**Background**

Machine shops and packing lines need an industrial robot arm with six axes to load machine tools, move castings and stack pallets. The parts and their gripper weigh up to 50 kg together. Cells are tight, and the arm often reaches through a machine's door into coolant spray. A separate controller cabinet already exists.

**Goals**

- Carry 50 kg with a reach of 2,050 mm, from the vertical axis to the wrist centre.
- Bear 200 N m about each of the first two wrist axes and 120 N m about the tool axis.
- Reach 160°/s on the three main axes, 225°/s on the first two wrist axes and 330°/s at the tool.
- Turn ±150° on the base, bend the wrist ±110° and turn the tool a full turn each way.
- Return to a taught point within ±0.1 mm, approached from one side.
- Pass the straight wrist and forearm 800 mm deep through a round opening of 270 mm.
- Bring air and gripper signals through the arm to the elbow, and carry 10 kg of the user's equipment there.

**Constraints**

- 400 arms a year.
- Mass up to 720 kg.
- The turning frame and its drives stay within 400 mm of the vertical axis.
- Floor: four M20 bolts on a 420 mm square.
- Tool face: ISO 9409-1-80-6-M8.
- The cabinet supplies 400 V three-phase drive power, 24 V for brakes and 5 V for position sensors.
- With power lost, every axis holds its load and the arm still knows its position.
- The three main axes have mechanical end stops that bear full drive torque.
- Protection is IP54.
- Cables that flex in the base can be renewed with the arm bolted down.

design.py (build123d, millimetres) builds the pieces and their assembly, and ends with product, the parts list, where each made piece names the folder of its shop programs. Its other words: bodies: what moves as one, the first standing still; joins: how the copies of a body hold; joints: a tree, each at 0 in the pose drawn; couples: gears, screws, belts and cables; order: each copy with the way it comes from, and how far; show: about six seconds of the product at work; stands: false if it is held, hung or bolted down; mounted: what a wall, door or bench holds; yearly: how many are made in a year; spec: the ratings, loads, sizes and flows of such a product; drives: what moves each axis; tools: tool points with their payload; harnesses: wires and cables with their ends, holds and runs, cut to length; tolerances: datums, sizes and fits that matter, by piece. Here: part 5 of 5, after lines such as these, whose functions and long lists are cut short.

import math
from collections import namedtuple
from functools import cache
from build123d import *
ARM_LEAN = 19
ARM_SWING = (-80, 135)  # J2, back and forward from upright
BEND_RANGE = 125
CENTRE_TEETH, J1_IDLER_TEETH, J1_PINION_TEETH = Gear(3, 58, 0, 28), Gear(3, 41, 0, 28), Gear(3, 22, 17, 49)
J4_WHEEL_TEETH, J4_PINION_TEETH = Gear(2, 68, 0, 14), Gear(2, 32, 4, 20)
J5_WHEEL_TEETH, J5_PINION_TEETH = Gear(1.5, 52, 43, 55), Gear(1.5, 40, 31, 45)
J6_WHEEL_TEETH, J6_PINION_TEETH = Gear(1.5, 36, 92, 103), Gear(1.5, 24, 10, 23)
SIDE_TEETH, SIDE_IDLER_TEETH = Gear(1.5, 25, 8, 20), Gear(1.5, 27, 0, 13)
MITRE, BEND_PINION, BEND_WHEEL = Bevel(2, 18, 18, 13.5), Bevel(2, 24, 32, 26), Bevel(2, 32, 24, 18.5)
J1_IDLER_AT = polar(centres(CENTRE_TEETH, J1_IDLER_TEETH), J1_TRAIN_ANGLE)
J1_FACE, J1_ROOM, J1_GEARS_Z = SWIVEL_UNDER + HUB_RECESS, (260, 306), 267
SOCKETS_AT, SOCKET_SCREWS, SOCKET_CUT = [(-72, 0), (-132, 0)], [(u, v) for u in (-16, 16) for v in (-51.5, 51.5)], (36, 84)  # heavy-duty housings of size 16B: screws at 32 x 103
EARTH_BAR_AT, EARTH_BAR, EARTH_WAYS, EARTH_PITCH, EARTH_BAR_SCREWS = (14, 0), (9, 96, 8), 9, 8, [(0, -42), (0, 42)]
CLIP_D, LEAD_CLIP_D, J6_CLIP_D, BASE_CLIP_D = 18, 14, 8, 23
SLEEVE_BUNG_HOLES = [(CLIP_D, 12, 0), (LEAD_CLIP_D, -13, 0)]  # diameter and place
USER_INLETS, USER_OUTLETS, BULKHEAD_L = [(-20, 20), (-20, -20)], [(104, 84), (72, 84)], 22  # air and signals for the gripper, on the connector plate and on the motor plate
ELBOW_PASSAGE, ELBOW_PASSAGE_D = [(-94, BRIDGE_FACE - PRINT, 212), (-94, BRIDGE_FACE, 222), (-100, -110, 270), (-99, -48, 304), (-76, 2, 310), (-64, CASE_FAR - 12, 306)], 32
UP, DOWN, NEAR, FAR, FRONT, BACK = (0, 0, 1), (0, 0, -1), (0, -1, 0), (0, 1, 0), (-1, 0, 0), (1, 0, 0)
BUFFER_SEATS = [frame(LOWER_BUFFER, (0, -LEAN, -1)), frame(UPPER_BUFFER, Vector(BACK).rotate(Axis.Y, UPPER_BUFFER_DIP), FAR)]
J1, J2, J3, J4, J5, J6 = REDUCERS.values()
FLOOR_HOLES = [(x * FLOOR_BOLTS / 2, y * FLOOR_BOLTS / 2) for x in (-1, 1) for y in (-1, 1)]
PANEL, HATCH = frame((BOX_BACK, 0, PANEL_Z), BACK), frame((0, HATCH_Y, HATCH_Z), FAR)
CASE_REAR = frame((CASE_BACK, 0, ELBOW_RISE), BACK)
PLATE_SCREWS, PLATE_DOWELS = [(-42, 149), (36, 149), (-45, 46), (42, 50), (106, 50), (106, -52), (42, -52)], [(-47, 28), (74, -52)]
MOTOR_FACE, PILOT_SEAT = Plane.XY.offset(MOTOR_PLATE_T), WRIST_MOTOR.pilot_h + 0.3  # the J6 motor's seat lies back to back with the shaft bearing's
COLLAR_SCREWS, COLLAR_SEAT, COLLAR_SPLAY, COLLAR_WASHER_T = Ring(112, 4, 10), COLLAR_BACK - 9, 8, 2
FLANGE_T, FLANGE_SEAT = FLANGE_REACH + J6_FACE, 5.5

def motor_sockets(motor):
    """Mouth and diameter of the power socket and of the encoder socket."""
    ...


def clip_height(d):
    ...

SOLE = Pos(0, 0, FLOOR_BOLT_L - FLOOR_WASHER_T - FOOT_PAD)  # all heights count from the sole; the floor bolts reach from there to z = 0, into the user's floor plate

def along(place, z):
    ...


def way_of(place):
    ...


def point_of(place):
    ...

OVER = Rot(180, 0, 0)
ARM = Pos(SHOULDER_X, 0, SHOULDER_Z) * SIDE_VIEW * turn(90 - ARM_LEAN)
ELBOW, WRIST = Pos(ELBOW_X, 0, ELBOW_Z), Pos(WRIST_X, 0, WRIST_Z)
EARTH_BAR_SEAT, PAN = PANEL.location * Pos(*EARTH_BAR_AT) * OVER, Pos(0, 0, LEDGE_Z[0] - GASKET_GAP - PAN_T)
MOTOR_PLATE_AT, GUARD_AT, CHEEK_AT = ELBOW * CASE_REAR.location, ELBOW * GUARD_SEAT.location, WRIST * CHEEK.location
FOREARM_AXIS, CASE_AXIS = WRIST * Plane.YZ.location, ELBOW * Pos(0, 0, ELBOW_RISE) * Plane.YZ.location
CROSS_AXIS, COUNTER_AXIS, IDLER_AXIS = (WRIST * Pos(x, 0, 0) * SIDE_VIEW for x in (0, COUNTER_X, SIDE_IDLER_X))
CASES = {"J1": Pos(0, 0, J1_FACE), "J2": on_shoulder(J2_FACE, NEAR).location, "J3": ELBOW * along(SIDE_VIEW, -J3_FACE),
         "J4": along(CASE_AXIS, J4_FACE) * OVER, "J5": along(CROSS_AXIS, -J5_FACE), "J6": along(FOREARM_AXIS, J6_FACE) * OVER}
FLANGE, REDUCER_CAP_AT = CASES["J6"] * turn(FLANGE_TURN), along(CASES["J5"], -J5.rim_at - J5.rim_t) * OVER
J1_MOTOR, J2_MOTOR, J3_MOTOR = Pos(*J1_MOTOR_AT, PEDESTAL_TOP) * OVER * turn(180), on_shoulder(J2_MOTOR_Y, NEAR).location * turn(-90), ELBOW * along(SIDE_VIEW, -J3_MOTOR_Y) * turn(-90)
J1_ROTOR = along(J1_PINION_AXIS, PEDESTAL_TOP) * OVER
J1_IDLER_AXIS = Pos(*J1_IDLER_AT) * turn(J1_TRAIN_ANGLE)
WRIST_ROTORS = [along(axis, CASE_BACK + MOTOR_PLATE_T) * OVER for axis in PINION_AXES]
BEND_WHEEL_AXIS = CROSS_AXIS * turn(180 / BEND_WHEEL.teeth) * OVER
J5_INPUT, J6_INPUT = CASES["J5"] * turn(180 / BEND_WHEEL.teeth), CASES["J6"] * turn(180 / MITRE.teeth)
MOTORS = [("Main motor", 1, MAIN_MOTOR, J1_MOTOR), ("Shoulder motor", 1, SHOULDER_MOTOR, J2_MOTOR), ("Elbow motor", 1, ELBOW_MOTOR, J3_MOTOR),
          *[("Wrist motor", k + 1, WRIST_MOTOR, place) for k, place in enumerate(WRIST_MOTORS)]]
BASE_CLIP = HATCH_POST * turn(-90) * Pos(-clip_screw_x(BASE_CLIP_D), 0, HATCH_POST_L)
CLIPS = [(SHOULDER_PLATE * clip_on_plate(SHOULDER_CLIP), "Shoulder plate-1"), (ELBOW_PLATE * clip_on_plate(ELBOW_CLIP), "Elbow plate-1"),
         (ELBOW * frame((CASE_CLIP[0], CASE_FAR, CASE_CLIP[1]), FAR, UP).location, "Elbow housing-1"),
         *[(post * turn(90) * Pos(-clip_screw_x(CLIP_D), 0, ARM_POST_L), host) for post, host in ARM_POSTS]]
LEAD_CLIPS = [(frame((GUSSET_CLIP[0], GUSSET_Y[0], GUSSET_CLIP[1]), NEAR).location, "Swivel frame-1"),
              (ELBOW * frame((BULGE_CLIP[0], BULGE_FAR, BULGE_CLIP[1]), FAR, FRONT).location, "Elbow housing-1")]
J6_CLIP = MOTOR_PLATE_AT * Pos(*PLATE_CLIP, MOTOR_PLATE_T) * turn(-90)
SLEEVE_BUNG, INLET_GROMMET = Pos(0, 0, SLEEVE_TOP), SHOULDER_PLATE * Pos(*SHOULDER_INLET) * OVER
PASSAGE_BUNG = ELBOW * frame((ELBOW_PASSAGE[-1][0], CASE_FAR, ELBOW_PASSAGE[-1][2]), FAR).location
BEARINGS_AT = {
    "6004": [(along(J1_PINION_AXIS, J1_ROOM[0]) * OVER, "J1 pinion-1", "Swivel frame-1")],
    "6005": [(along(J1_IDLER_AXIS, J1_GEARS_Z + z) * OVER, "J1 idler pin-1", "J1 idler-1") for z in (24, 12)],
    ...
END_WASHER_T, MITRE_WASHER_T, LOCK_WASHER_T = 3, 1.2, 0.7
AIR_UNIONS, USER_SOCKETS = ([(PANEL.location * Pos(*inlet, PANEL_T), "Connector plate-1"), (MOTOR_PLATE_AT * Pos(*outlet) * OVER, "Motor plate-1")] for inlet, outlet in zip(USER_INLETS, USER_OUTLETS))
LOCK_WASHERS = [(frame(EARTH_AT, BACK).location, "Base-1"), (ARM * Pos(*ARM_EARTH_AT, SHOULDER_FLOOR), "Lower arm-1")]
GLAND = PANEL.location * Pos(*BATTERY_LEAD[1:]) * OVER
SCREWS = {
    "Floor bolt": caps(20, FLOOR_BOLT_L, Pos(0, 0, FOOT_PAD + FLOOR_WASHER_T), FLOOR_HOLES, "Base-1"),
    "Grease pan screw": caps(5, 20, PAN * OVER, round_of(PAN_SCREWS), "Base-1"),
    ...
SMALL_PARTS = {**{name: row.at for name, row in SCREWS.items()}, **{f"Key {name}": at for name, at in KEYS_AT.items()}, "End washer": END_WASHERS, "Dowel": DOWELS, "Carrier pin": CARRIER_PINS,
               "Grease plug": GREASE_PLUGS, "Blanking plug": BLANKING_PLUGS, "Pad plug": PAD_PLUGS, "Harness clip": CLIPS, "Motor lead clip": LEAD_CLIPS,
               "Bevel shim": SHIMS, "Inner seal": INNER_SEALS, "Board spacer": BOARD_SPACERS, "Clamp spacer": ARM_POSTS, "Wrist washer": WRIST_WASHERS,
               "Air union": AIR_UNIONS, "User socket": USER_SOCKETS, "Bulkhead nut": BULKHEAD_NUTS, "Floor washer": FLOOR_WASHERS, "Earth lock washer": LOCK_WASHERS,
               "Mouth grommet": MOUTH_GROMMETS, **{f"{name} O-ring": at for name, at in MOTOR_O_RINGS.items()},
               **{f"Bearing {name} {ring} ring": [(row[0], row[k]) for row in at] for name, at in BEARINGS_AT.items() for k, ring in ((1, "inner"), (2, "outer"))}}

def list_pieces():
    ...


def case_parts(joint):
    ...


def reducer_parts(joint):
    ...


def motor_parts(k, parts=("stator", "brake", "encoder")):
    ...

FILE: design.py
def list_bodies():
    bodies = {
        "base": ["Base-1", "Base cover-1", "Hatch cover-1", "Hatch spacer-1", "Seal retainer-1", "Stop post-1", "Stop sleeve-1", "Grease pan-1", "Pan gasket-1", "Sleeve seal-1", "Connector plate-1", "Battery board-1", "Battery box-1", "Battery gasket-1", "Cable gland-1", "J1 O-ring-1", *case_parts("J1")],
        "swivel": ["Swivel frame-1", "J1 reducer carrier-1", "Cable sleeve-1", "Sleeve bung-1", "J1 idler pin-1", "Idler pin O-ring-1", "Idler spacer-1", "Stop post-2", "Stop sleeve-2",
                   "Shoulder plate-1", "Shoulder cover-1", "Inlet grommet-1", "J2 O-ring-1", *case_parts("J2"), *motor_parts(0), *motor_parts(1)],
        "lower arm": ["Lower arm-1", "Clamp cover-1", "Clamp cover-2", "Shoulder hub seal-1", "Elbow hub seal-1", "J2 reducer carrier-1", "J3 reducer carrier-1"],
        "elbow": ["Elbow housing-1", "Elbow plate-1", "Elbow cover-1", "Motor plate-1", "Motor guard-1", "Elbow buffer-1", "Elbow buffer-2", "Elbow grommet-1", "Passage bung-1", "J6 lead clip-1",
                  "J3 O-ring-1", "J4 O-ring-1", *case_parts("J3"), *case_parts("J4"), *[part for k in range(2, 6) for part in motor_parts(k)]],
        "forearm": ["Forearm-1", "J4 reducer carrier-1", "Tube seal-1", "Wrist body-1", "Centring sleeve-1", "Neck seal-1", "Neck shim-1", "Trunnion-1", "Trunnion retainer-1", "Outer spacer-1", "J5 reducer carrier-1"],
        "hand": ["Tilting housing-1", "Gear cover-1", "Gear gasket-1", "Reducer cap-1", "Cartridge-1", "Cartridge retainer-1", "Outer spacer-2", "Side idler pin-1", "Idler shim-1", "Trunnion seal-1", "J5 O-ring-1", "J6 O-ring-1", *case_parts("J5"), *case_parts("J6")],
        "flange": ["Tool flange-1", "Flange dowel-1", "J6 reducer carrier-1"],
        "J1 input": ["J1 reducer input-1", "Centre gear-1"], "J1 idler": ["J1 idler-1"], "J1 rotor": ["Main motor rotor-1", "J1 coupling-1", "J1 pinion-1"],
        "J2 rotor": ["Shoulder motor rotor-1", "J2 reducer input-1"], "J3 rotor": ["Elbow motor rotor-1", "J3 reducer input-1"],
        "J4 input": ["J4 reducer input-1", "J4 wheel-1"], "J4 rotor": ["Wrist motor rotor-1", "Quill coupling-1", "Quill shaft-1", "J4 pinion-1"],
        "J5 input": ["J5 reducer input-1", "Bend wheel-1"], "tube shaft": ["Tube shaft-1", "Bend pinion-1", "J5 wheel-1", "Circlip-1"], "J5 rotor": ["Wrist motor rotor-2", "J5 pinion-1"],
        "J6 input": ["J6 reducer input-1", "Mitre gear-1", "Mitre shim-1", "Mitre washer-1"], "counter shaft": ["Cross shaft-2", "Side gear-2", "Inner spacer-2"], "side idler": ["Side idler-1"],
        "cross shaft": ["Cross shaft-1", "Side gear-1", "Inner spacer-1"], "inner shaft": ["J6 wheel-1", "Inner shaft-1", "Twist pinion-1"], "J6 rotor": ["Wrist motor rotor-3", "J6 pinion-1"]}
    carriers = {copy: members for members in bodies.values() for copy in members}
    for name, rows in SMALL_PARTS.items():
        for k, (_, host) in enumerate(rows):
            carriers[host].append(f"{name}-{k + 1}")
    return bodies


# Rings that stand still under their load slide into or onto their seats: held between shoulders, or floating.
SLIDING = [f"Bearing {name} {ring} ring-{n}" for name, ring, numbers in (
    ("6004", "outer", [1]), ("6005", "inner", [1, 2]), ("6802", "outer", [1]), ("6808", "outer", [1]), ("6907", "outer", [1, 2]),
    ("6902", "outer", [1, 2, 3, 4, 7, 8, 9, 10]), ("6902", "inner", [5, 6])) for n in numbers]
# Retaining compound holds the stop posts and two outer rings that no press tool reaches, and seals the tube shaft's rear spline against the gear case's grease.
BONDED = [("Bearing 6902 outer ring-7", "Bend pinion-1"), ("Bearing 6902 outer ring-8", "J5 wheel-1"), ("Tube shaft-1", "J5 wheel-1"),
          ("Stop post-1", "Base-1"), ("Stop post-2", "Swivel frame-1")]
# Gears and couplings carry their torque by keys or splines. Dowels (m6), spring pins and standing seals are sold oversize and drawn at their nominal size
PRESSED = [("Cable sleeve-1", "Swivel frame-1"), ("J1 coupling-1", "J1 pinion-1"), ("J4 pinion-1", "Quill shaft-1"), ("Quill coupling-1", "Quill shaft-1"),
           ("Side gear-1", "Cross shaft-1"), ("Side gear-2", "Cross shaft-2"), ("Centring sleeve-1", "Wrist body-1"), ("Flange dowel-1", "Tool flange-1"),
           ("Stop sleeve-1", "Stop post-1"), ("Stop sleeve-2", "Stop post-2"), ("Carrier pin-1", "Wrist body-1"), ("Carrier pin-2", "Wrist body-1"),
           ("Sleeve seal-1", "Grease pan-1"), ("Trunnion seal-1", "Tilting housing-1"), ("Tube seal-1", "Forearm-1"), ("Neck seal-1", "Centring sleeve-1"),
           ("Inner seal-1", "Bend pinion-1"), ("Inner seal-2", "J5 wheel-1"), ("Shoulder hub seal-1", "Lower arm-1"), ("Elbow hub seal-1", "Lower arm-1"),
           ("Sleeve bung-1", "Cable sleeve-1"), ("Inlet grommet-1", "Shoulder plate-1"), ("Elbow grommet-1", "Elbow plate-1"),
           ("Passage bung-1", "Elbow housing-1"), ("Drain plug-1", "Base cover-1"),
           *[(f"{name}-{k + 1}", host) for name, rows in SMALL_PARTS.items() if name.split()[0] in ("Bearing", "Dowel") for k, (_, host) in enumerate(rows) if f"{name}-{k + 1}" not in SLIDING]]
# The motor plate's two dowels set the wrist pinions to their wheels, so their places are held closely in both pieces.
TOLERANCES = {name: {"features": [{"at": [round(v, 3) for v in face.from_local_coords((*spot, -5))], "size": "H7", "position": 0.025} for spot in PLATE_DOWELS]}
              for name, face in (("Elbow housing", CASE_REAR), ("Motor plate", MOTOR_FACE))}


def hinge(name, on, moves, place, travel=None):
    return {"name": name, "type": "hinge", "on": on, "moves": moves, "at": point_of(place), "axis": way_of(place), **({"range": travel} if travel else {})}


def shaft(name, on, place):
    return hinge(name, on, name, place)


JOINTS = [
    hinge("J1", "base", "swivel", along(CASES["J1"], -50), [-165, 165]),
    hinge("J2", "swivel", "lower arm", along(CASES["J2"], -50), [ARM_LEAN + end for end in ARM_SWING]),
    hinge("J3", "lower arm", "elbow", along(CASES["J3"], -40) * OVER, [ARM_LEAN - 70, ARM_LEAN + 180]),
    hinge("J4", "elbow", "forearm", along(CASES["J4"], -35) * OVER, [-360, 360]),
    hinge("J5", "forearm", "hand", CROSS_AXIS, [-BEND_RANGE, BEND_RANGE]),
    hinge("J6", "hand", "flange", along(CASES["J6"], -20), [-450, 450]),
    shaft("J1 input", "swivel", along(CASES["J1"], -50)), shaft("J1 idler", "swivel", along(J1_IDLER_AXIS, J1_GEARS_Z + 12)), shaft("J1 rotor", "swivel", J1_ROTOR * OVER),
    shaft("J2 rotor", "swivel", J2_MOTOR), shaft("J3 rotor", "elbow", J3_MOTOR), shaft("J4 input", "elbow", along(CASES["J4"], -35) * OVER),
    *[shaft(f"J{k + 4} rotor", "elbow", place * OVER) for k, place in enumerate(WRIST_ROTORS)],
    shaft("tube shaft", "forearm", along(FOREARM_AXIS, 70)), shaft("inner shaft", "elbow", along(MOTOR_PLATE_AT, 3)), shaft("J5 input", "forearm", along(BEND_WHEEL_AXIS, 60)),
    shaft("cross shaft", "hand", along(CROSS_AXIS, 45)), shaft("side idler", "hand", along(IDLER_AXIS, 74)), shaft("counter shaft", "hand", along(COUNTER_AXIS, 45)), shaft("J6 input", "hand", along(J6_INPUT, -20))]


def reduced(follows, joint, ratio, output="carrier"):
    return {"follows": follows, "drive": joint, "ratio": ratio, "between": [f"{joint} reducer input-1", f"{joint} reducer {output}-1"], "unit": True}


def geared(follows, drive, follower, driver, follower_gear, driver_gear):
    return {"follows": follows, "drive": drive, "ratio": -driver_gear.teeth / follower_gear.teeth, "between": [follower, driver]}


# The nested shafts couple the wrist: the J5 rotor also turns with J4, and the inner shaft with J4 and J5. A couple has one drive
COUPLES = [
    reduced("J1 input", "J1", J1.ratio - 1), geared("J1 idler", "J1 input", "J1 idler-1", "Centre gear-1", J1_IDLER_TEETH, CENTRE_TEETH),
    geared("J1 rotor", "J1 idler", "J1 pinion-1", "J1 idler-1", J1_PINION_TEETH, J1_IDLER_TEETH),
    reduced("J2 rotor", "J2", J2.ratio), reduced("J3 rotor", "J3", J3.ratio),
    reduced("J4 input", "J4", J4.ratio), geared("J4 rotor", "J4 input", "J4 pinion-1", "J4 wheel-1", J4_PINION_TEETH, J4_WHEEL_TEETH),
    reduced("J5 input", "J5", J5.ratio - 1, "case"), geared("tube shaft", "J5 input", "Bend pinion-1", "Bend wheel-1", BEND_PINION, BEND_WHEEL),
    geared("J5 rotor", "tube shaft", "J5 pinion-1", "J5 wheel-1", J5_PINION_TEETH, J5_WHEEL_TEETH),
    reduced("J6 input", "J6", J6.ratio), geared("counter shaft", "J6 input", "Cross shaft-2", "Mitre gear-1", MITRE, MITRE),
    geared("side idler", "counter shaft", "Side idler-1", "Side gear-2", SIDE_IDLER_TEETH, SIDE_TEETH),
    geared("cross shaft", "side idler", "Side gear-1", "Side idler-1", SIDE_TEETH, SIDE_IDLER_TEETH),
    geared("inner shaft", "cross shaft", "Twist pinion-1", "Cross shaft-1", MITRE, MITRE),
    geared("J6 rotor", "inner shaft", "J6 pinion-1", "J6 wheel-1", J6_PINION_TEETH, J6_WHEEL_TEETH)]

# Rated and peak: the motor's torque through the gearing (95, 129, 121, 79, 78 and 56 to 1) at 85 per cent, or what the reducer bears if that is less.
DRIVES = [{"joint": f"J{k + 1}", "by": motor_parts(k, ("stator", "rotor")), "rated": rated, "peak": peak, "speed": speed, "brake": True}
          for k, (rated, peak, speed) in enumerate([(1960, 4900, 180), (3070, 7780, 180), (1225, 3060, 180), (225, 660, 255), (220, 610, 255), (137, 340, 370)])]
DRIVES[4]["with"], DRIVES[5]["with"] = "J4", "J5"  # the J6 motor turns with J4 as well


def put(what, way, travel):
    return {"put": [what] if isinstance(what, str) else what, "from": list(way), "travel": travel}


def fit(name, *numbers, travel=None):
    """Puts small parts in along their own axis: all of that name, or those numbered."""
    numbers = numbers or range(1, len(SMALL_PARTS[name]) + 1)
    return put([f"{name}-{n}" for n in numbers], way_of(SMALL_PARTS[name][numbers[0] - 1][0]), travel or (SCREWS[name].length + 3 if name in SCREWS else 20))


def fit_bearing(name, number=1, travel=60):
    return put([f"Bearing {name} {ring} ring-{number}" for ring in ("inner", "outer")], way_of(BEARINGS_AT[name][number - 1][0]), travel)


def fit_end_screw(number):
    return [fit("End washer", number + 1), fit("End screw", number)]


def group(name, first, *steps, way, travel):
    """Builds a group aside on its first piece, and puts it in."""
    return [{"group": name, "steps": [{"put": [first] if isinstance(first, str) else first}, *steps]}, put(f"@{name}", way, travel)]


def plugs(casting):
    return [fit(name, k + 1) for name in ("Grease plug", "Blanking plug") for k, (_, host) in enumerate(SMALL_PARTS[name]) if host == casting]


def whole_motor(k):
    return motor_parts(k, ("stator", "rotor", "brake", "encoder"))


def sealed_motor(k):
    return whole_motor(k), fit(f"{MOTORS[k][0]} O-ring", MOTORS[k][1], travel=70)


def o_ring_on(joint):
    return put(f"{joint} O-ring-1", way_of(CASES[joint] if joint == "J5" else CASES[joint] * OVER), 90)


def bearing_stack(n):
    return [fit_bearing("6902", 2 * n - 1), put(f"Outer spacer-{n}", NEAR, 40), put(f"Inner spacer-{n}", NEAR, 40), fit_bearing("6902", 2 * n)]


def clamp_cover_steps(n):
    """The clamp is closed on a bight of the harness in front of its hand hole, and goes in with the cover."""
    return group(f"arm clamp {n}", f"Clamp spacer-{n}", fit("Harness clip", 3 + n), fit("Clip screw", 4 + n, travel=30), put(f"Clamp cover-{n}", FAR, 20), fit("Spacer screw", 1 + n), way=FAR, travel=70)


WRIST_STEPS = [
    put("Tilting housing-1", FRONT, 200), fit("Carrier pin", travel=50), put("Trunnion-1", NEAR, 50), put("Trunnion seal-1", NEAR, 40), fit_bearing("6810"), *bearing_stack(1),
    put("Trunnion retainer-1", NEAR, 20), fit("Trunnion screw"), *group("cross shaft", "Cross shaft-1", fit("Bevel shim", 1, travel=60), way=FAR, travel=160),
    *group("nested pinions", "Bend pinion-1", fit_bearing("6808", travel=120),
           *group("neck bearing", fit_bearing("6907")["put"], put("Neck shim-1", FRONT, 20), way=BACK, travel=60), put("Circlip-1", BACK, 50), fit("Inner seal", 1, travel=100),
           *group("twist pinion", "Twist pinion-1", fit("Bevel shim", 3, travel=160), fit_bearing("6902", 7, 160), fit_bearing("6802", travel=80), way=FRONT, travel=160), way=BACK, travel=170),
    *group("centring sleeve", "Centring sleeve-1", put("Neck seal-1", FRONT, 20), way=BACK, travel=90),
    *group("J5 gear", reducer_parts("J5"), o_ring_on("J5"), fit("Bevel shim", 4), fit("Key 5x12", 1, travel=70), put("Bend wheel-1", NEAR, 30), *fit_end_screw(2), way=FAR, travel=70),
    fit("J5 carrier screw", travel=75), put("Reducer cap-1", FAR, 20), fit("J5 case screw"),
    *group("cartridge", "Cartridge-1", *bearing_stack(2), *group("counter shaft", "Cross shaft-2", fit("Bevel shim", 2, travel=60), way=FAR, travel=70), way=NEAR, travel=80),
    put("Cartridge retainer-1", NEAR, 30), fit("Cartridge screw"), fit("Key 5x12", 2, 3, travel=8), put(["Side gear-1", "Side gear-2"], NEAR, 30), *fit_end_screw(3), *fit_end_screw(4),
    put("Side idler pin-1", NEAR, 40), fit("Idler foot screw"),
    *group("side idler", "Side idler-1", fit_bearing("6902", 5), put("Idler shim-1", NEAR, 20), fit_bearing("6902", 6), way=NEAR, travel=30), *fit_end_screw(5),
    put("Gear gasket-1", NEAR, 40), put("Gear cover-1", NEAR, 40), fit("Gear cover screw", travel=45),
    *group("J6 gear", reducer_parts("J6"), o_ring_on("J6"), put("Mitre shim-1", BACK, 20), fit("Key 4x12", travel=70), put("Mitre gear-1", BACK, 30),
           put("Mitre washer-1", BACK, 20), fit("Mitre screw"), way=FRONT, travel=60),
    fit("J6 case screw"), *group("tool flange", "Tool flange-1", put("Flange dowel-1", BACK, 20), way=FRONT, travel=20), fit("Flange screw", travel=30),
    *[step for host in ("Reducer cap-1", "Gear cover-1", "Tilting housing-1", "Tool flange-1") for step in plugs(host)]]

# The base stands on trestles until its cover is on. The J1 idler lies on its room's floor until the pin's cone and shoulder lift it into place.
# Every screw goes in with thread locker, and machined joint faces without a ring or gasket get liquid sealant; neither is a piece
ORDER = [
    {"put": ["Base-1"]}, *plugs("Base-1"), put("Stop post-1", UP, 80), put("Stop sleeve-1", UP, 90),
    *group("J1 gear", reducer_parts("J1"), o_ring_on("J1"), put("Centre gear-1", UP, 20), fit("Centre gear screw"), way=UP, travel=120), fit("J1 case screw"),
    *group("swivel", "Swivel frame-1",
           {"group": "J1 idler", "steps": [{"put": ["J1 idler-1"]}, fit_bearing("6005", 1), fit_bearing("6005", 2), put("Idler spacer-1", UP, 20)]},
           {"put": ["@J1 idler"], "path": [[0, 0, J1_ROOM[0] + 0.2 - J1_GEARS_Z], [-J1_IDLER_AT[0], -J1_IDLER_AT[1], 0], [0, 0, -90]]},
           *group("J1 idler pin", "J1 idler pin-1", put("Idler pin O-ring-1", UP, 80), way=DOWN, travel=100), *fit_end_screw(6), *fit_end_screw(7),
           put("Cable sleeve-1", DOWN, 120), fit("Blanking screw"), put("Stop post-2", NEAR, 80), put("Stop sleeve-2", NEAR, 90), *plugs("Swivel frame-1"), way=UP, travel=220),
    fit("J1 carrier screw", travel=280),
    *group("grease pan", "Grease pan-1", put("Pan gasket-1", UP, 20), way=DOWN, travel=130), fit("Grease pan screw", travel=130),
    put("Sleeve seal-1", DOWN, 130), put("Seal retainer-1", DOWN, 130), fit("Seal retainer screw", travel=130),
    *group("J1 pinion", "J1 pinion-1", fit_bearing("6004"), fit("Key 10x32", 2), put("J1 coupling-1", UP, 50), way=UP, travel=220),
    *group("J1 motor", *sealed_motor(0), fit("Key 10x32", 1), way=UP, travel=80), fit("J1 motor screw"),
    *group("J2 gear", reducer_parts("J2"), o_ring_on("J2"), way=NEAR, travel=130), fit("J2 case screw", travel=70),
    *group("J2 motor", *sealed_motor(1), fit("Key 10x32", 3), way=FAR, travel=160), fit("J2 motor screw"), fit("J2 input screw", travel=100),
    put("Lower arm-1", NEAR, 160), fit("J2 carrier screw", travel=130), *plugs("Lower arm-1"), fit("Pad plug", *range(1, 7)), put(["Shoulder hub seal-1", "Elbow hub seal-1"], NEAR, 40),

    *group("elbow", "Elbow housing-1", *group("J3 gear", reducer_parts("J3"), o_ring_on("J3"), way=NEAR, travel=220), fit("J3 case screw", travel=60),
           *group("J3 motor", *sealed_motor(2), fit("Key 8x32"), way=FAR, travel=190), fit("J3 motor screw", travel=200), fit("J3 input screw", travel=80),
           fit("Dowel", 1, 2), fit("Pad plug", 7, 8, 9), *[put(f"Elbow buffer-{k + 1}", way_of(seat.location), 30) for k, seat in enumerate(BUFFER_SEATS)], *plugs("Elbow housing-1"), way=FAR, travel=260),
    fit("J3 carrier screw", travel=130),
    *group("forearm", "Forearm-1", fit("Dowel", 3), put("Tube seal-1", BACK, 20), put(reducer_parts("J4"), BACK, 20), fit("J4 carrier screw", travel=130), o_ring_on("J4"),
           put("J4 wheel-1", BACK, 20), fit("J4 wheel screw"), way=FRONT, travel=100),
    fit("J4 case screw"),
    *group("J5 wheel", "J5 wheel-1", fit_bearing("6907", 2), fit("Inner seal", 2), put("Tube shaft-1", FRONT, 40),
           *group("J6 wheel", "J6 wheel-1", fit_bearing("6902", 8, 90), fit_bearing("6902", 9), way=BACK, travel=90), way=BACK, travel=980),
    *group("quill", "Quill shaft-1", fit("Key 5x16", 4, 5), put("J4 pinion-1", FRONT, 40), fit_bearing("6902", 10), put("Quill coupling-1", BACK, 40), way=BACK, travel=240),
    *group("motor plate", "Motor plate-1", fit("Air union", 2, travel=30), fit("User socket", 2, travel=30), fit("Bulkhead nut", 2, 4), way=BACK, travel=40), fit("Motor plate screw"),
    put("Inner shaft-1", FRONT, 900),
    *group("wrist", "Wrist body-1", *plugs("Wrist body-1"), *WRIST_STEPS, way=FRONT, travel=80),
    *[fit(name, k + 1, travel=150) for k in range(COLLAR_SCREWS.count) for name in ("Wrist washer", "Wrist screw")],
    *group("J4 motor", *sealed_motor(3), fit("Key 5x16", 1), way=BACK, travel=50), fit("J4 motor screw"),
    *group("J5 motor", *sealed_motor(4), fit("Key 5x16", 2), put("J5 pinion-1", FRONT, 40), fit("End washer", 1), fit("Long end screw"), way=BACK, travel=220), fit("J5 motor screw"),
    *group("J6 motor", *sealed_motor(5), fit("Key 5x16", 3), put("J6 pinion-1", FRONT, 40), *fit_end_screw(1), way=BACK, travel=220), fit("J6 motor screw"),
    put("Motor guard-1", BACK, 160), fit("Motor guard screw"),
    fit("Dowel", 4, 5, 6, 7), *group("shoulder plate", "Shoulder plate-1", fit("Mouth grommet", 1), way=NEAR, travel=60), fit("Shoulder plate screw"),
    *group("elbow plate", "Elbow plate-1", fit("Mouth grommet", 2), way=NEAR, travel=40), fit("Elbow plate screw"),
    # The harness is drawn in here; grommets, clamps and earth screws close on it afterwards.
    put("Sleeve bung-1", UP, 20), put("Inlet grommet-1", FAR, 20), put("Elbow grommet-1", NEAR, 20), put("Passage bung-1", FAR, 20),
    *group("hatch", "Hatch spacer-1", put("Base clip-1", NEAR, 20), fit("Clip screw", 1, travel=30), put("Hatch cover-1", FAR, 20), fit("Spacer screw", 1), way=FAR, travel=180), fit("Hatch cover screw"),
    *clamp_cover_steps(1), *clamp_cover_steps(2), fit("Clamp cover screw"), fit("Harness clip", 1, 2), fit("Harness clip", 3), fit("Motor lead clip", 2), put("J6 lead clip-1", BACK, 20),
    *[{"put": [copy], "path": [[0, -20, 0], [0, 0, 300]]} for copy in ("Motor lead clip-1", "Clip screw-7")], *[fit("Clip screw", k) for k in (2, 3, 4, 8, 9)],
    *[fit(name, k, travel=130) for k in (1, 2) for name in ("Earth lock washer", "Earth screw")],
    *group("connector plate", "Connector plate-1", put(["Panel socket-1", "Signal socket-1"], BACK, 20), fit("Socket screw"), put("Earth bar-1", FRONT, 20), fit("Earth bar screw"),
           fit("Air union", 1, travel=30), fit("User socket", 1, travel=30), fit("Bulkhead nut", 1, 3, travel=30), put("Cable gland-1", FRONT, 20), fit("Bulkhead nut", 5),
           fit("Board spacer"), put("Battery board-1", BACK, 30), fit("Board screw", travel=30), way=BACK, travel=60), fit("Connector plate screw"),
    put("Battery gasket-1", BACK, 40), put("Battery box-1", BACK, 50), fit("Battery box screw", travel=60),
    put("Base cover-1", DOWN, 30), fit("Base cover screw", travel=30), put("Drain plug-1", DOWN, 20),
    put("Shoulder cover-1", NEAR, 100), fit("Shoulder cover screw", travel=90), put("Elbow cover-1", NEAR, 100), fit("Elbow cover screw", travel=120),
    *[fit(name, k + 1, travel=150) for k in range(len(FLOOR_HOLES)) for name in ("Floor washer", "Floor bolt")]]


# Every rail comes from the controller's cabinet (5 kVA), whose two-channel stop circuit cuts the drives and lets the brakes close.
#   Motors: 400 V three-phase from six servo drives, each with its overload trip, through the power socket. J1, J2: 16 A rated, 42 A peak, 4 mm2,
#     on its 40 A contacts 1 to 6; J3: 8 A, 20 A peak, 1.5 mm2, and J4 to J6: 2.6 A, 8 A peak, 0.75 mm2, on 16 A contacts.
#   Earth: from the power socket's leading PE contact to the earth bar, and from there one wire to the base, to the lower arm and to the
#     leading earth contact of each motor plug. The motors earth the swivel frame and the elbow. Every single wire is insulated for 600 V.
#   Brakes: 24 V from one brake output an axis, through the power socket. J1, J2: 1.3 A; J3: 0.9 A; J4 to J6: 0.4 A; 0.5 mm2.
#   Encoders: 5 V, 0.1 A and one data pair an axis to its drive's encoder input, through the signal socket; screened robot cable.
#   Encoder memory: 3.6 V, 0.06 mA an axis, from the battery board in its box on the connector plate; AWG26.
#   Gripper: 24 V, 1.5 A and a fieldbus pair, and air at 6 bar, from the connector plate to the elbow.
MOTOR_WIRES = [(4, 16, 1.3), (4, 16, 1.3), (1.5, 8, 0.9), *[(0.75, 2.6, 0.4)] * 3]  # mm2, motor amps, brake amps
POWER_PE = 31  # the power socket's PE contact counts after its 18 phases and 12 brake wires
MOTOR_PLUGS = {23: ("M23 6", ["U", "V", "PE", "BRAKE+", "BRAKE-", "W"]),  # 5 + PE: the third place is the earth contact
               17: ("M17 7", ["U", "V", "W", "BRAKE+", "BRAKE-", None, "PE"])}  # 6 + PE: the seventh


def spot(place, *point):
    return [round(v, 1) for v in (SOLE * place * Pos(*point)).position]


def clip_hold(copy, place, d):
    return {"by": copy, "at": spot(place, 0, 0, clip_height(d)), "along": way_of(place * Rot(-90, 0, 0))}


def bung_hold(copy, place, *at):
    return {"by": copy, "at": spot(place, *at), "along": way_of(place)}


def harness_ends():
    ends = {name: {"on": "Connector plate-1", "drawn": socket, "by": f"heavy-duty {ways}", "amps": amps, "keyed": "coding pins", "at": spot(PANEL.location, *at, -2), "out": FRONT, "row": UP}
            for name, socket, ways, amps, at in (("power", "Panel socket-1", POWER_PE, 40, SOCKETS_AT[0]), ("signal", "Signal socket-1", 40, 10, SOCKETS_AT[1]))}
    ends["bar"] = {"on": "Earth bar-1", "by": "ferrule", "at": spot(EARTH_BAR_SEAT, 0, 0, EARTH_BAR[2]), "out": FRONT, "row": UP, "pitch": EARTH_PITCH}
    ends["battery"] = {"board": "Battery board-1", "ref": "J1", "fitted_in_place": True}  # its housing goes on behind the gland
    ends["earth"] = {"on": "Earth screw-1", "by": "ring M6", "at": spot(LOCK_WASHERS[0][0], 0, 0, LOCK_WASHER_T), "out": FAR, "row": BACK}
    ends["arm earth"] = {"on": "Earth screw-2", "by": "ring M6", "at": spot(LOCK_WASHERS[1][0], 0, 0, LOCK_WASHER_T), "out": way_of(ARM * Rot(0, 90, 0)), "row": NEAR}
    for k, ((union, _), (socket, plate)) in enumerate(zip(AIR_UNIONS, USER_SOCKETS), 1):
        ends[f"air{k}"] = {"on": f"Air union-{k}", "by": "fitting", "at": spot(union, 0, 0, -BULKHEAD_L), "out": way_of(union * OVER)}
        ends[f"user{k}"] = {"on": plate, "drawn": f"User socket-{k}", "by": "M12 4", "fitted_in_place": True, "at": spot(socket, 0, 0, -BULKHEAD_L), "out": way_of(socket * OVER)}
    for k, (_, _, motor, place) in enumerate(MOTORS):
        for name, part, plug, (mouth, _) in zip(("motor", "encoder"), motor_parts(k, ("brake", "encoder")), (MOTOR_PLUGS[motor.plug][0], "M12 8"), motor_sockets(motor)):
            ends[f"{name}{k + 1}"] = {"on": part, "by": plug, "at": spot(place, *mouth), "out": way_of(place * Rot(-90, 0, 0)), "keyed": "numbered sleeves and the lengths of the leads"}
    ends["motor3"]["fitted_in_place"] = True  # its shell is larger than the elbow's passage
    return ends


def wire(net, start, end, size, colour, amps=0):
    return [net, start, end, f"{size} flex PTFE 600 V {colour}", amps]


def axis_wires(n):
    size, amps, brake = MOTOR_WIRES[n - 1]
    pin = {net: f"motor{n}.{k}" for k, net in enumerate(MOTOR_PLUGS[MOTORS[n - 1][2].plug][1], 1)}
    return [*[wire(f"J{n} {net}", f"power.{3 * n - 2 + k}", pin[net], f"{size} mm2", colour, amps) for k, (net, colour) in enumerate(zip("UVW", ("red", "white", "black")))],
            *[wire(f"J{n} {net}", f"power.{17 + 2 * n + k}", pin[net], "0.5 mm2", colour, brake) for k, (net, colour) in enumerate((("BRAKE+", "yellow"), ("BRAKE-", "blue")))],
            wire("PE", f"bar.{n}", pin["PE"], f"{size} mm2", "green-yellow"),
            wire(f"BAT{n}", f"battery.{2 * n - 1}", f"encoder{n}.5", "AWG26", "orange", 0.001), wire("GND", f"battery.{2 * n}", f"encoder{n}.6", "AWG26", "grey", 0.001)]


EARTH_WIRES = [wire("PE", f"bar.{k}", end, size, "green-yellow") for k, end, size in ((7, f"power.{POWER_PE}", "6 mm2"), (8, "earth.1", "6 mm2"), (9, "arm earth.1", "2.5 mm2"))]


def encoder_cable(n):
    cores = [("5V", "red", 0.1), ("0V", "black", 0.1), ("DATA+", "blue", 0.02), ("DATA-", "violet", 0.02)]
    return {"kind": "4x0.14 screened robot cable", "d": 4.4, "from": "signal", "to": f"encoder{n}",
            "cores": [[f"J{n} {net}", str(4 * (n - 1) + pin), str(pin), colour, amps] for pin, (net, colour, amps) in enumerate(cores, 1)]}


USER_LINES = [{"kind": "PU hose 6x4", "d": 6, "from": "air1", "to": "air2"},
              {"kind": "4x0.25 screened robot cable", "d": 4.8, "from": "user1", "to": "user2",
               "cores": [["TOOL 24V", "1", "1", "brown", 1.5], ["BUS+", "2", "2", "white", 0.02], ["TOOL 0V", "3", "3", "blue", 1.5], ["BUS-", "4", "4", "black", 0.02]]}]


def run(*via, cover="sleeve"):
    return {"via": list(via), "cover": cover}


def at_base(*points):
    return [spot(Pos(), *point) for point in points]


def at_elbow(*points):
    return [spot(ELBOW, *point) for point in points]


def in_arm(*points):
    return [spot(ARM, *point) for point in points]


OVER_GUSSET = (105, 91, 515)  # the leads of J1 and J2 rise clear of the gusset's edge before they cross it
# Across J1 both bundles lie greased in a loose turn round the base's room. A cushioned clamp at each end of the lower arm anchors the loop of J2 or J3,
# and between them the trunk lies still, clear of the walls. In the lower arm and in the open it runs in closed polyurethane sleeves, elsewhere in braid.
HARNESS = {
    "name": "Machine harness", "after": "Elbow plate screw-1", "ends": harness_ends(),
    "holds": {"base": clip_hold("Base clip-1", BASE_CLIP, BASE_CLIP_D), "plate": clip_hold("J6 lead clip-1", J6_CLIP, J6_CLIP_D),
              **{name: clip_hold(f"Harness clip-{k + 1}", CLIPS[k][0], CLIP_D) for k, name in enumerate(("shoulder", "elbow", "case", "arm foot", "arm head"))},
              **{name: clip_hold(f"Motor lead clip-{k + 1}", LEAD_CLIPS[k][0], LEAD_CLIP_D) for k, name in enumerate(("gusset", "bulge"))},
              **{name: bung_hold("Sleeve bung-1", SLEEVE_BUNG, x, y, -5) for name, (_, x, y) in zip(("near", "far"), SLEEVE_BUNG_HOLES)},
              "inlet": bung_hold("Inlet grommet-1", INLET_GROMMET, 0, 0, -3), "passage": bung_hold("Passage bung-1", PASSAGE_BUNG, 0, 0, -4), "gland": bung_hold("Cable gland-1", GLAND, 0, 0, 2),
              "tunnel": {"at": spot(Pos(), 175, -76, 78), "along": FRONT}},
    "runs": [["bar", 115, *at_base((280, 55, 72)), "earth"], run("power", 155, "tunnel", cover="braid"), run("signal", 170, "tunnel", cover="braid"),
             run("bar", 180, *at_base((278, -20, 80), (245, -58, 80)), "tunnel", cover="ties"), ["air1", 160, *at_base((250, -58, 101)), "tunnel"], ["user1", 155, *at_base((250, -55, 61)), "tunnel"],
             run("battery", 110, *at_base((364, 96, 66)), "gland", cover="shrink"), run("gland", 265, *at_base((280, 30, 122), (272, -25, 126), (235, -62, 112)), "tunnel", cover="shrink"),
             run("tunnel", 275, *at_base((118, -30, 76), (100, 66, 76)), "base", cover="braid"),
             run("base", 790, *at_base((-58, 112, 64), (-128, 42, 46), (-120, -55, 38), (-56, -100, 32), (-2, -56, 32), (6, 8, 110), (12, 1, 290)), "near", cover="braid"),
             run("base", 720, *at_base((-52, 100, 80), (-114, 38, 72), (-112, -48, 64), (-62, -88, 56), (-16, -60, 58), (-9, -11, 120), (-13, -1, 290)), "far", cover="braid"),
             run("far", 210, *at_base((38, 46, 392)), "gusset"),
             run("gusset", 375, *at_base(OVER_GUSSET, (120, 130, 560), (160, 225, 600), (222, 245, 630)), "motor1"), run("gusset", 395, *at_base(OVER_GUSSET, (108, 108, 568), (135, 185, 640), (215, 195, 676)), "encoder1"),
             run("gusset", 315, *at_base(OVER_GUSSET, (110, 132, 560), (85, 230, 585)), "motor2"), run("gusset", 410, *at_base(OVER_GUSSET, (102, 138, 566), (55, 262, 585)), "encoder2"),
             run("near", 210, *at_base((24, -38, 382), (52, -110, 388)), "inlet"), run("inlet", 160, *at_base((48, -206, 405), (15, -192, 442)), "shoulder", cover="braid"),
             run("shoulder", 648, *at_base((-90, -195, 530), (-175, -180, 570), (-185, -130, 640), (-120, -114, 730)), "arm foot"),
             ["arm foot", 420, *in_arm((330, 4, 112), (338, -26, 112), (296, -44, 110), (100, -36, 108), (40, -30, 96)), "arm earth"],
             run("arm foot", 288, "arm head"), run("arm head", 598, *in_arm((700, 34, 112)), *at_elbow((-20, -116, -90), (28, -150, -25), (20, -215, 30)), "elbow"),
             run("elbow", 385, *at_elbow((-72, -205, 185), *ELBOW_PASSAGE[1:-1]), "passage", cover="braid"), run("passage", 185, *at_elbow((-38, 102, 301), (15, 84, 288)), "case"),
             ["case", 220, *at_elbow((140, 72, 296), (178, 90, 266), (152, 103, 235)), "air2"], ["case", 210, *at_elbow((140, 60, 294), (178, 64, 264), (152, 71, 234)), "user2"],
             run("case", 225, *at_elbow((140, 110, 284), (195, 150, 260)), "motor4"), run("case", 270, *at_elbow((140, 105, 292), (215, 155, 265)), "encoder4"),
             run("case", 215, *at_elbow((118, 98, 280), (95, 138, 255)), "bulge"),
             run("bulge", 245, *at_elbow((95, 175, 140), (180, 222, 148)), "motor5"), run("bulge", 305, *at_elbow((95, 180, 132), (200, 232, 142)), "encoder5"),
             run("bulge", 280, *at_elbow((120, 165, 115), (188, 195, 35)), "motor3"), run("bulge", 305, *at_elbow((110, 180, 115), (165, 232, 30)), "encoder3"),
             run("bulge", 205, *at_elbow((100, 155, 120), (130, 130, 84)), "plate"),
             run("plate", 240, *at_elbow((140, 36, 40), (180, 5, -40)), "motor6"), run("plate", 270, *at_elbow((145, 40, 45), (205, 10, -42)), "encoder6")],
    "wires": [row for n in range(1, 7) for row in axis_wires(n)] + EARTH_WIRES,
    "cables": [encoder_cable(n) for n in range(1, 7)] + USER_LINES}

product = {
    "name": "Six-axis industrial robot arm, 50 kg",
    "yearly": 400,
    "pieces": list_pieces(),
    "bodies": list_bodies(),
    "joins": [[*pair, "press"] for pair in PRESSED] + [[*pair, "glue"] for pair in BONDED] + [["Circlip-1", "Bend pinion-1", "snap"]],
    "tolerances": TOLERANCES,
    "joints": JOINTS,
    "couples": COUPLES,
    "drives": DRIVES,
    "tools": [{"on": "Tool flange-1", "at": point_of(along(FLANGE, FLANGE_T)), "payload_kg": 50}],
    "harnesses": [HARNESS],
    "order": ORDER,
    "show": [
        {"move": {"J1": 45, "J2": 45, "J3": 15, "J5": 60}, "seconds": 1.3},
        {"move": {"J2": 66, "J3": 20, "J5": 44, "J6": 90}, "seconds": 0.8},
        {"move": {"J2": 35, "J3": 20, "J5": 75}, "seconds": 0.7},
        {"move": {"J1": -125, "J2": 40, "J3": 60, "J4": 180, "J5": -20, "J6": -180}, "seconds": 1.8},
        {"move": {"J1": 0, "J2": 0, "J3": 0, "J4": 0, "J5": 0, "J6": 0}, "seconds": 1.6}],
    "stands": False,
    "mounted": ["Base-1", *[f"Floor bolt-{k + 1}" for k in range(4)]],
    "spec": {"grams": 640000, "ip": 54, "mates": [["Tool flange-1", "PCD 80"]]}}
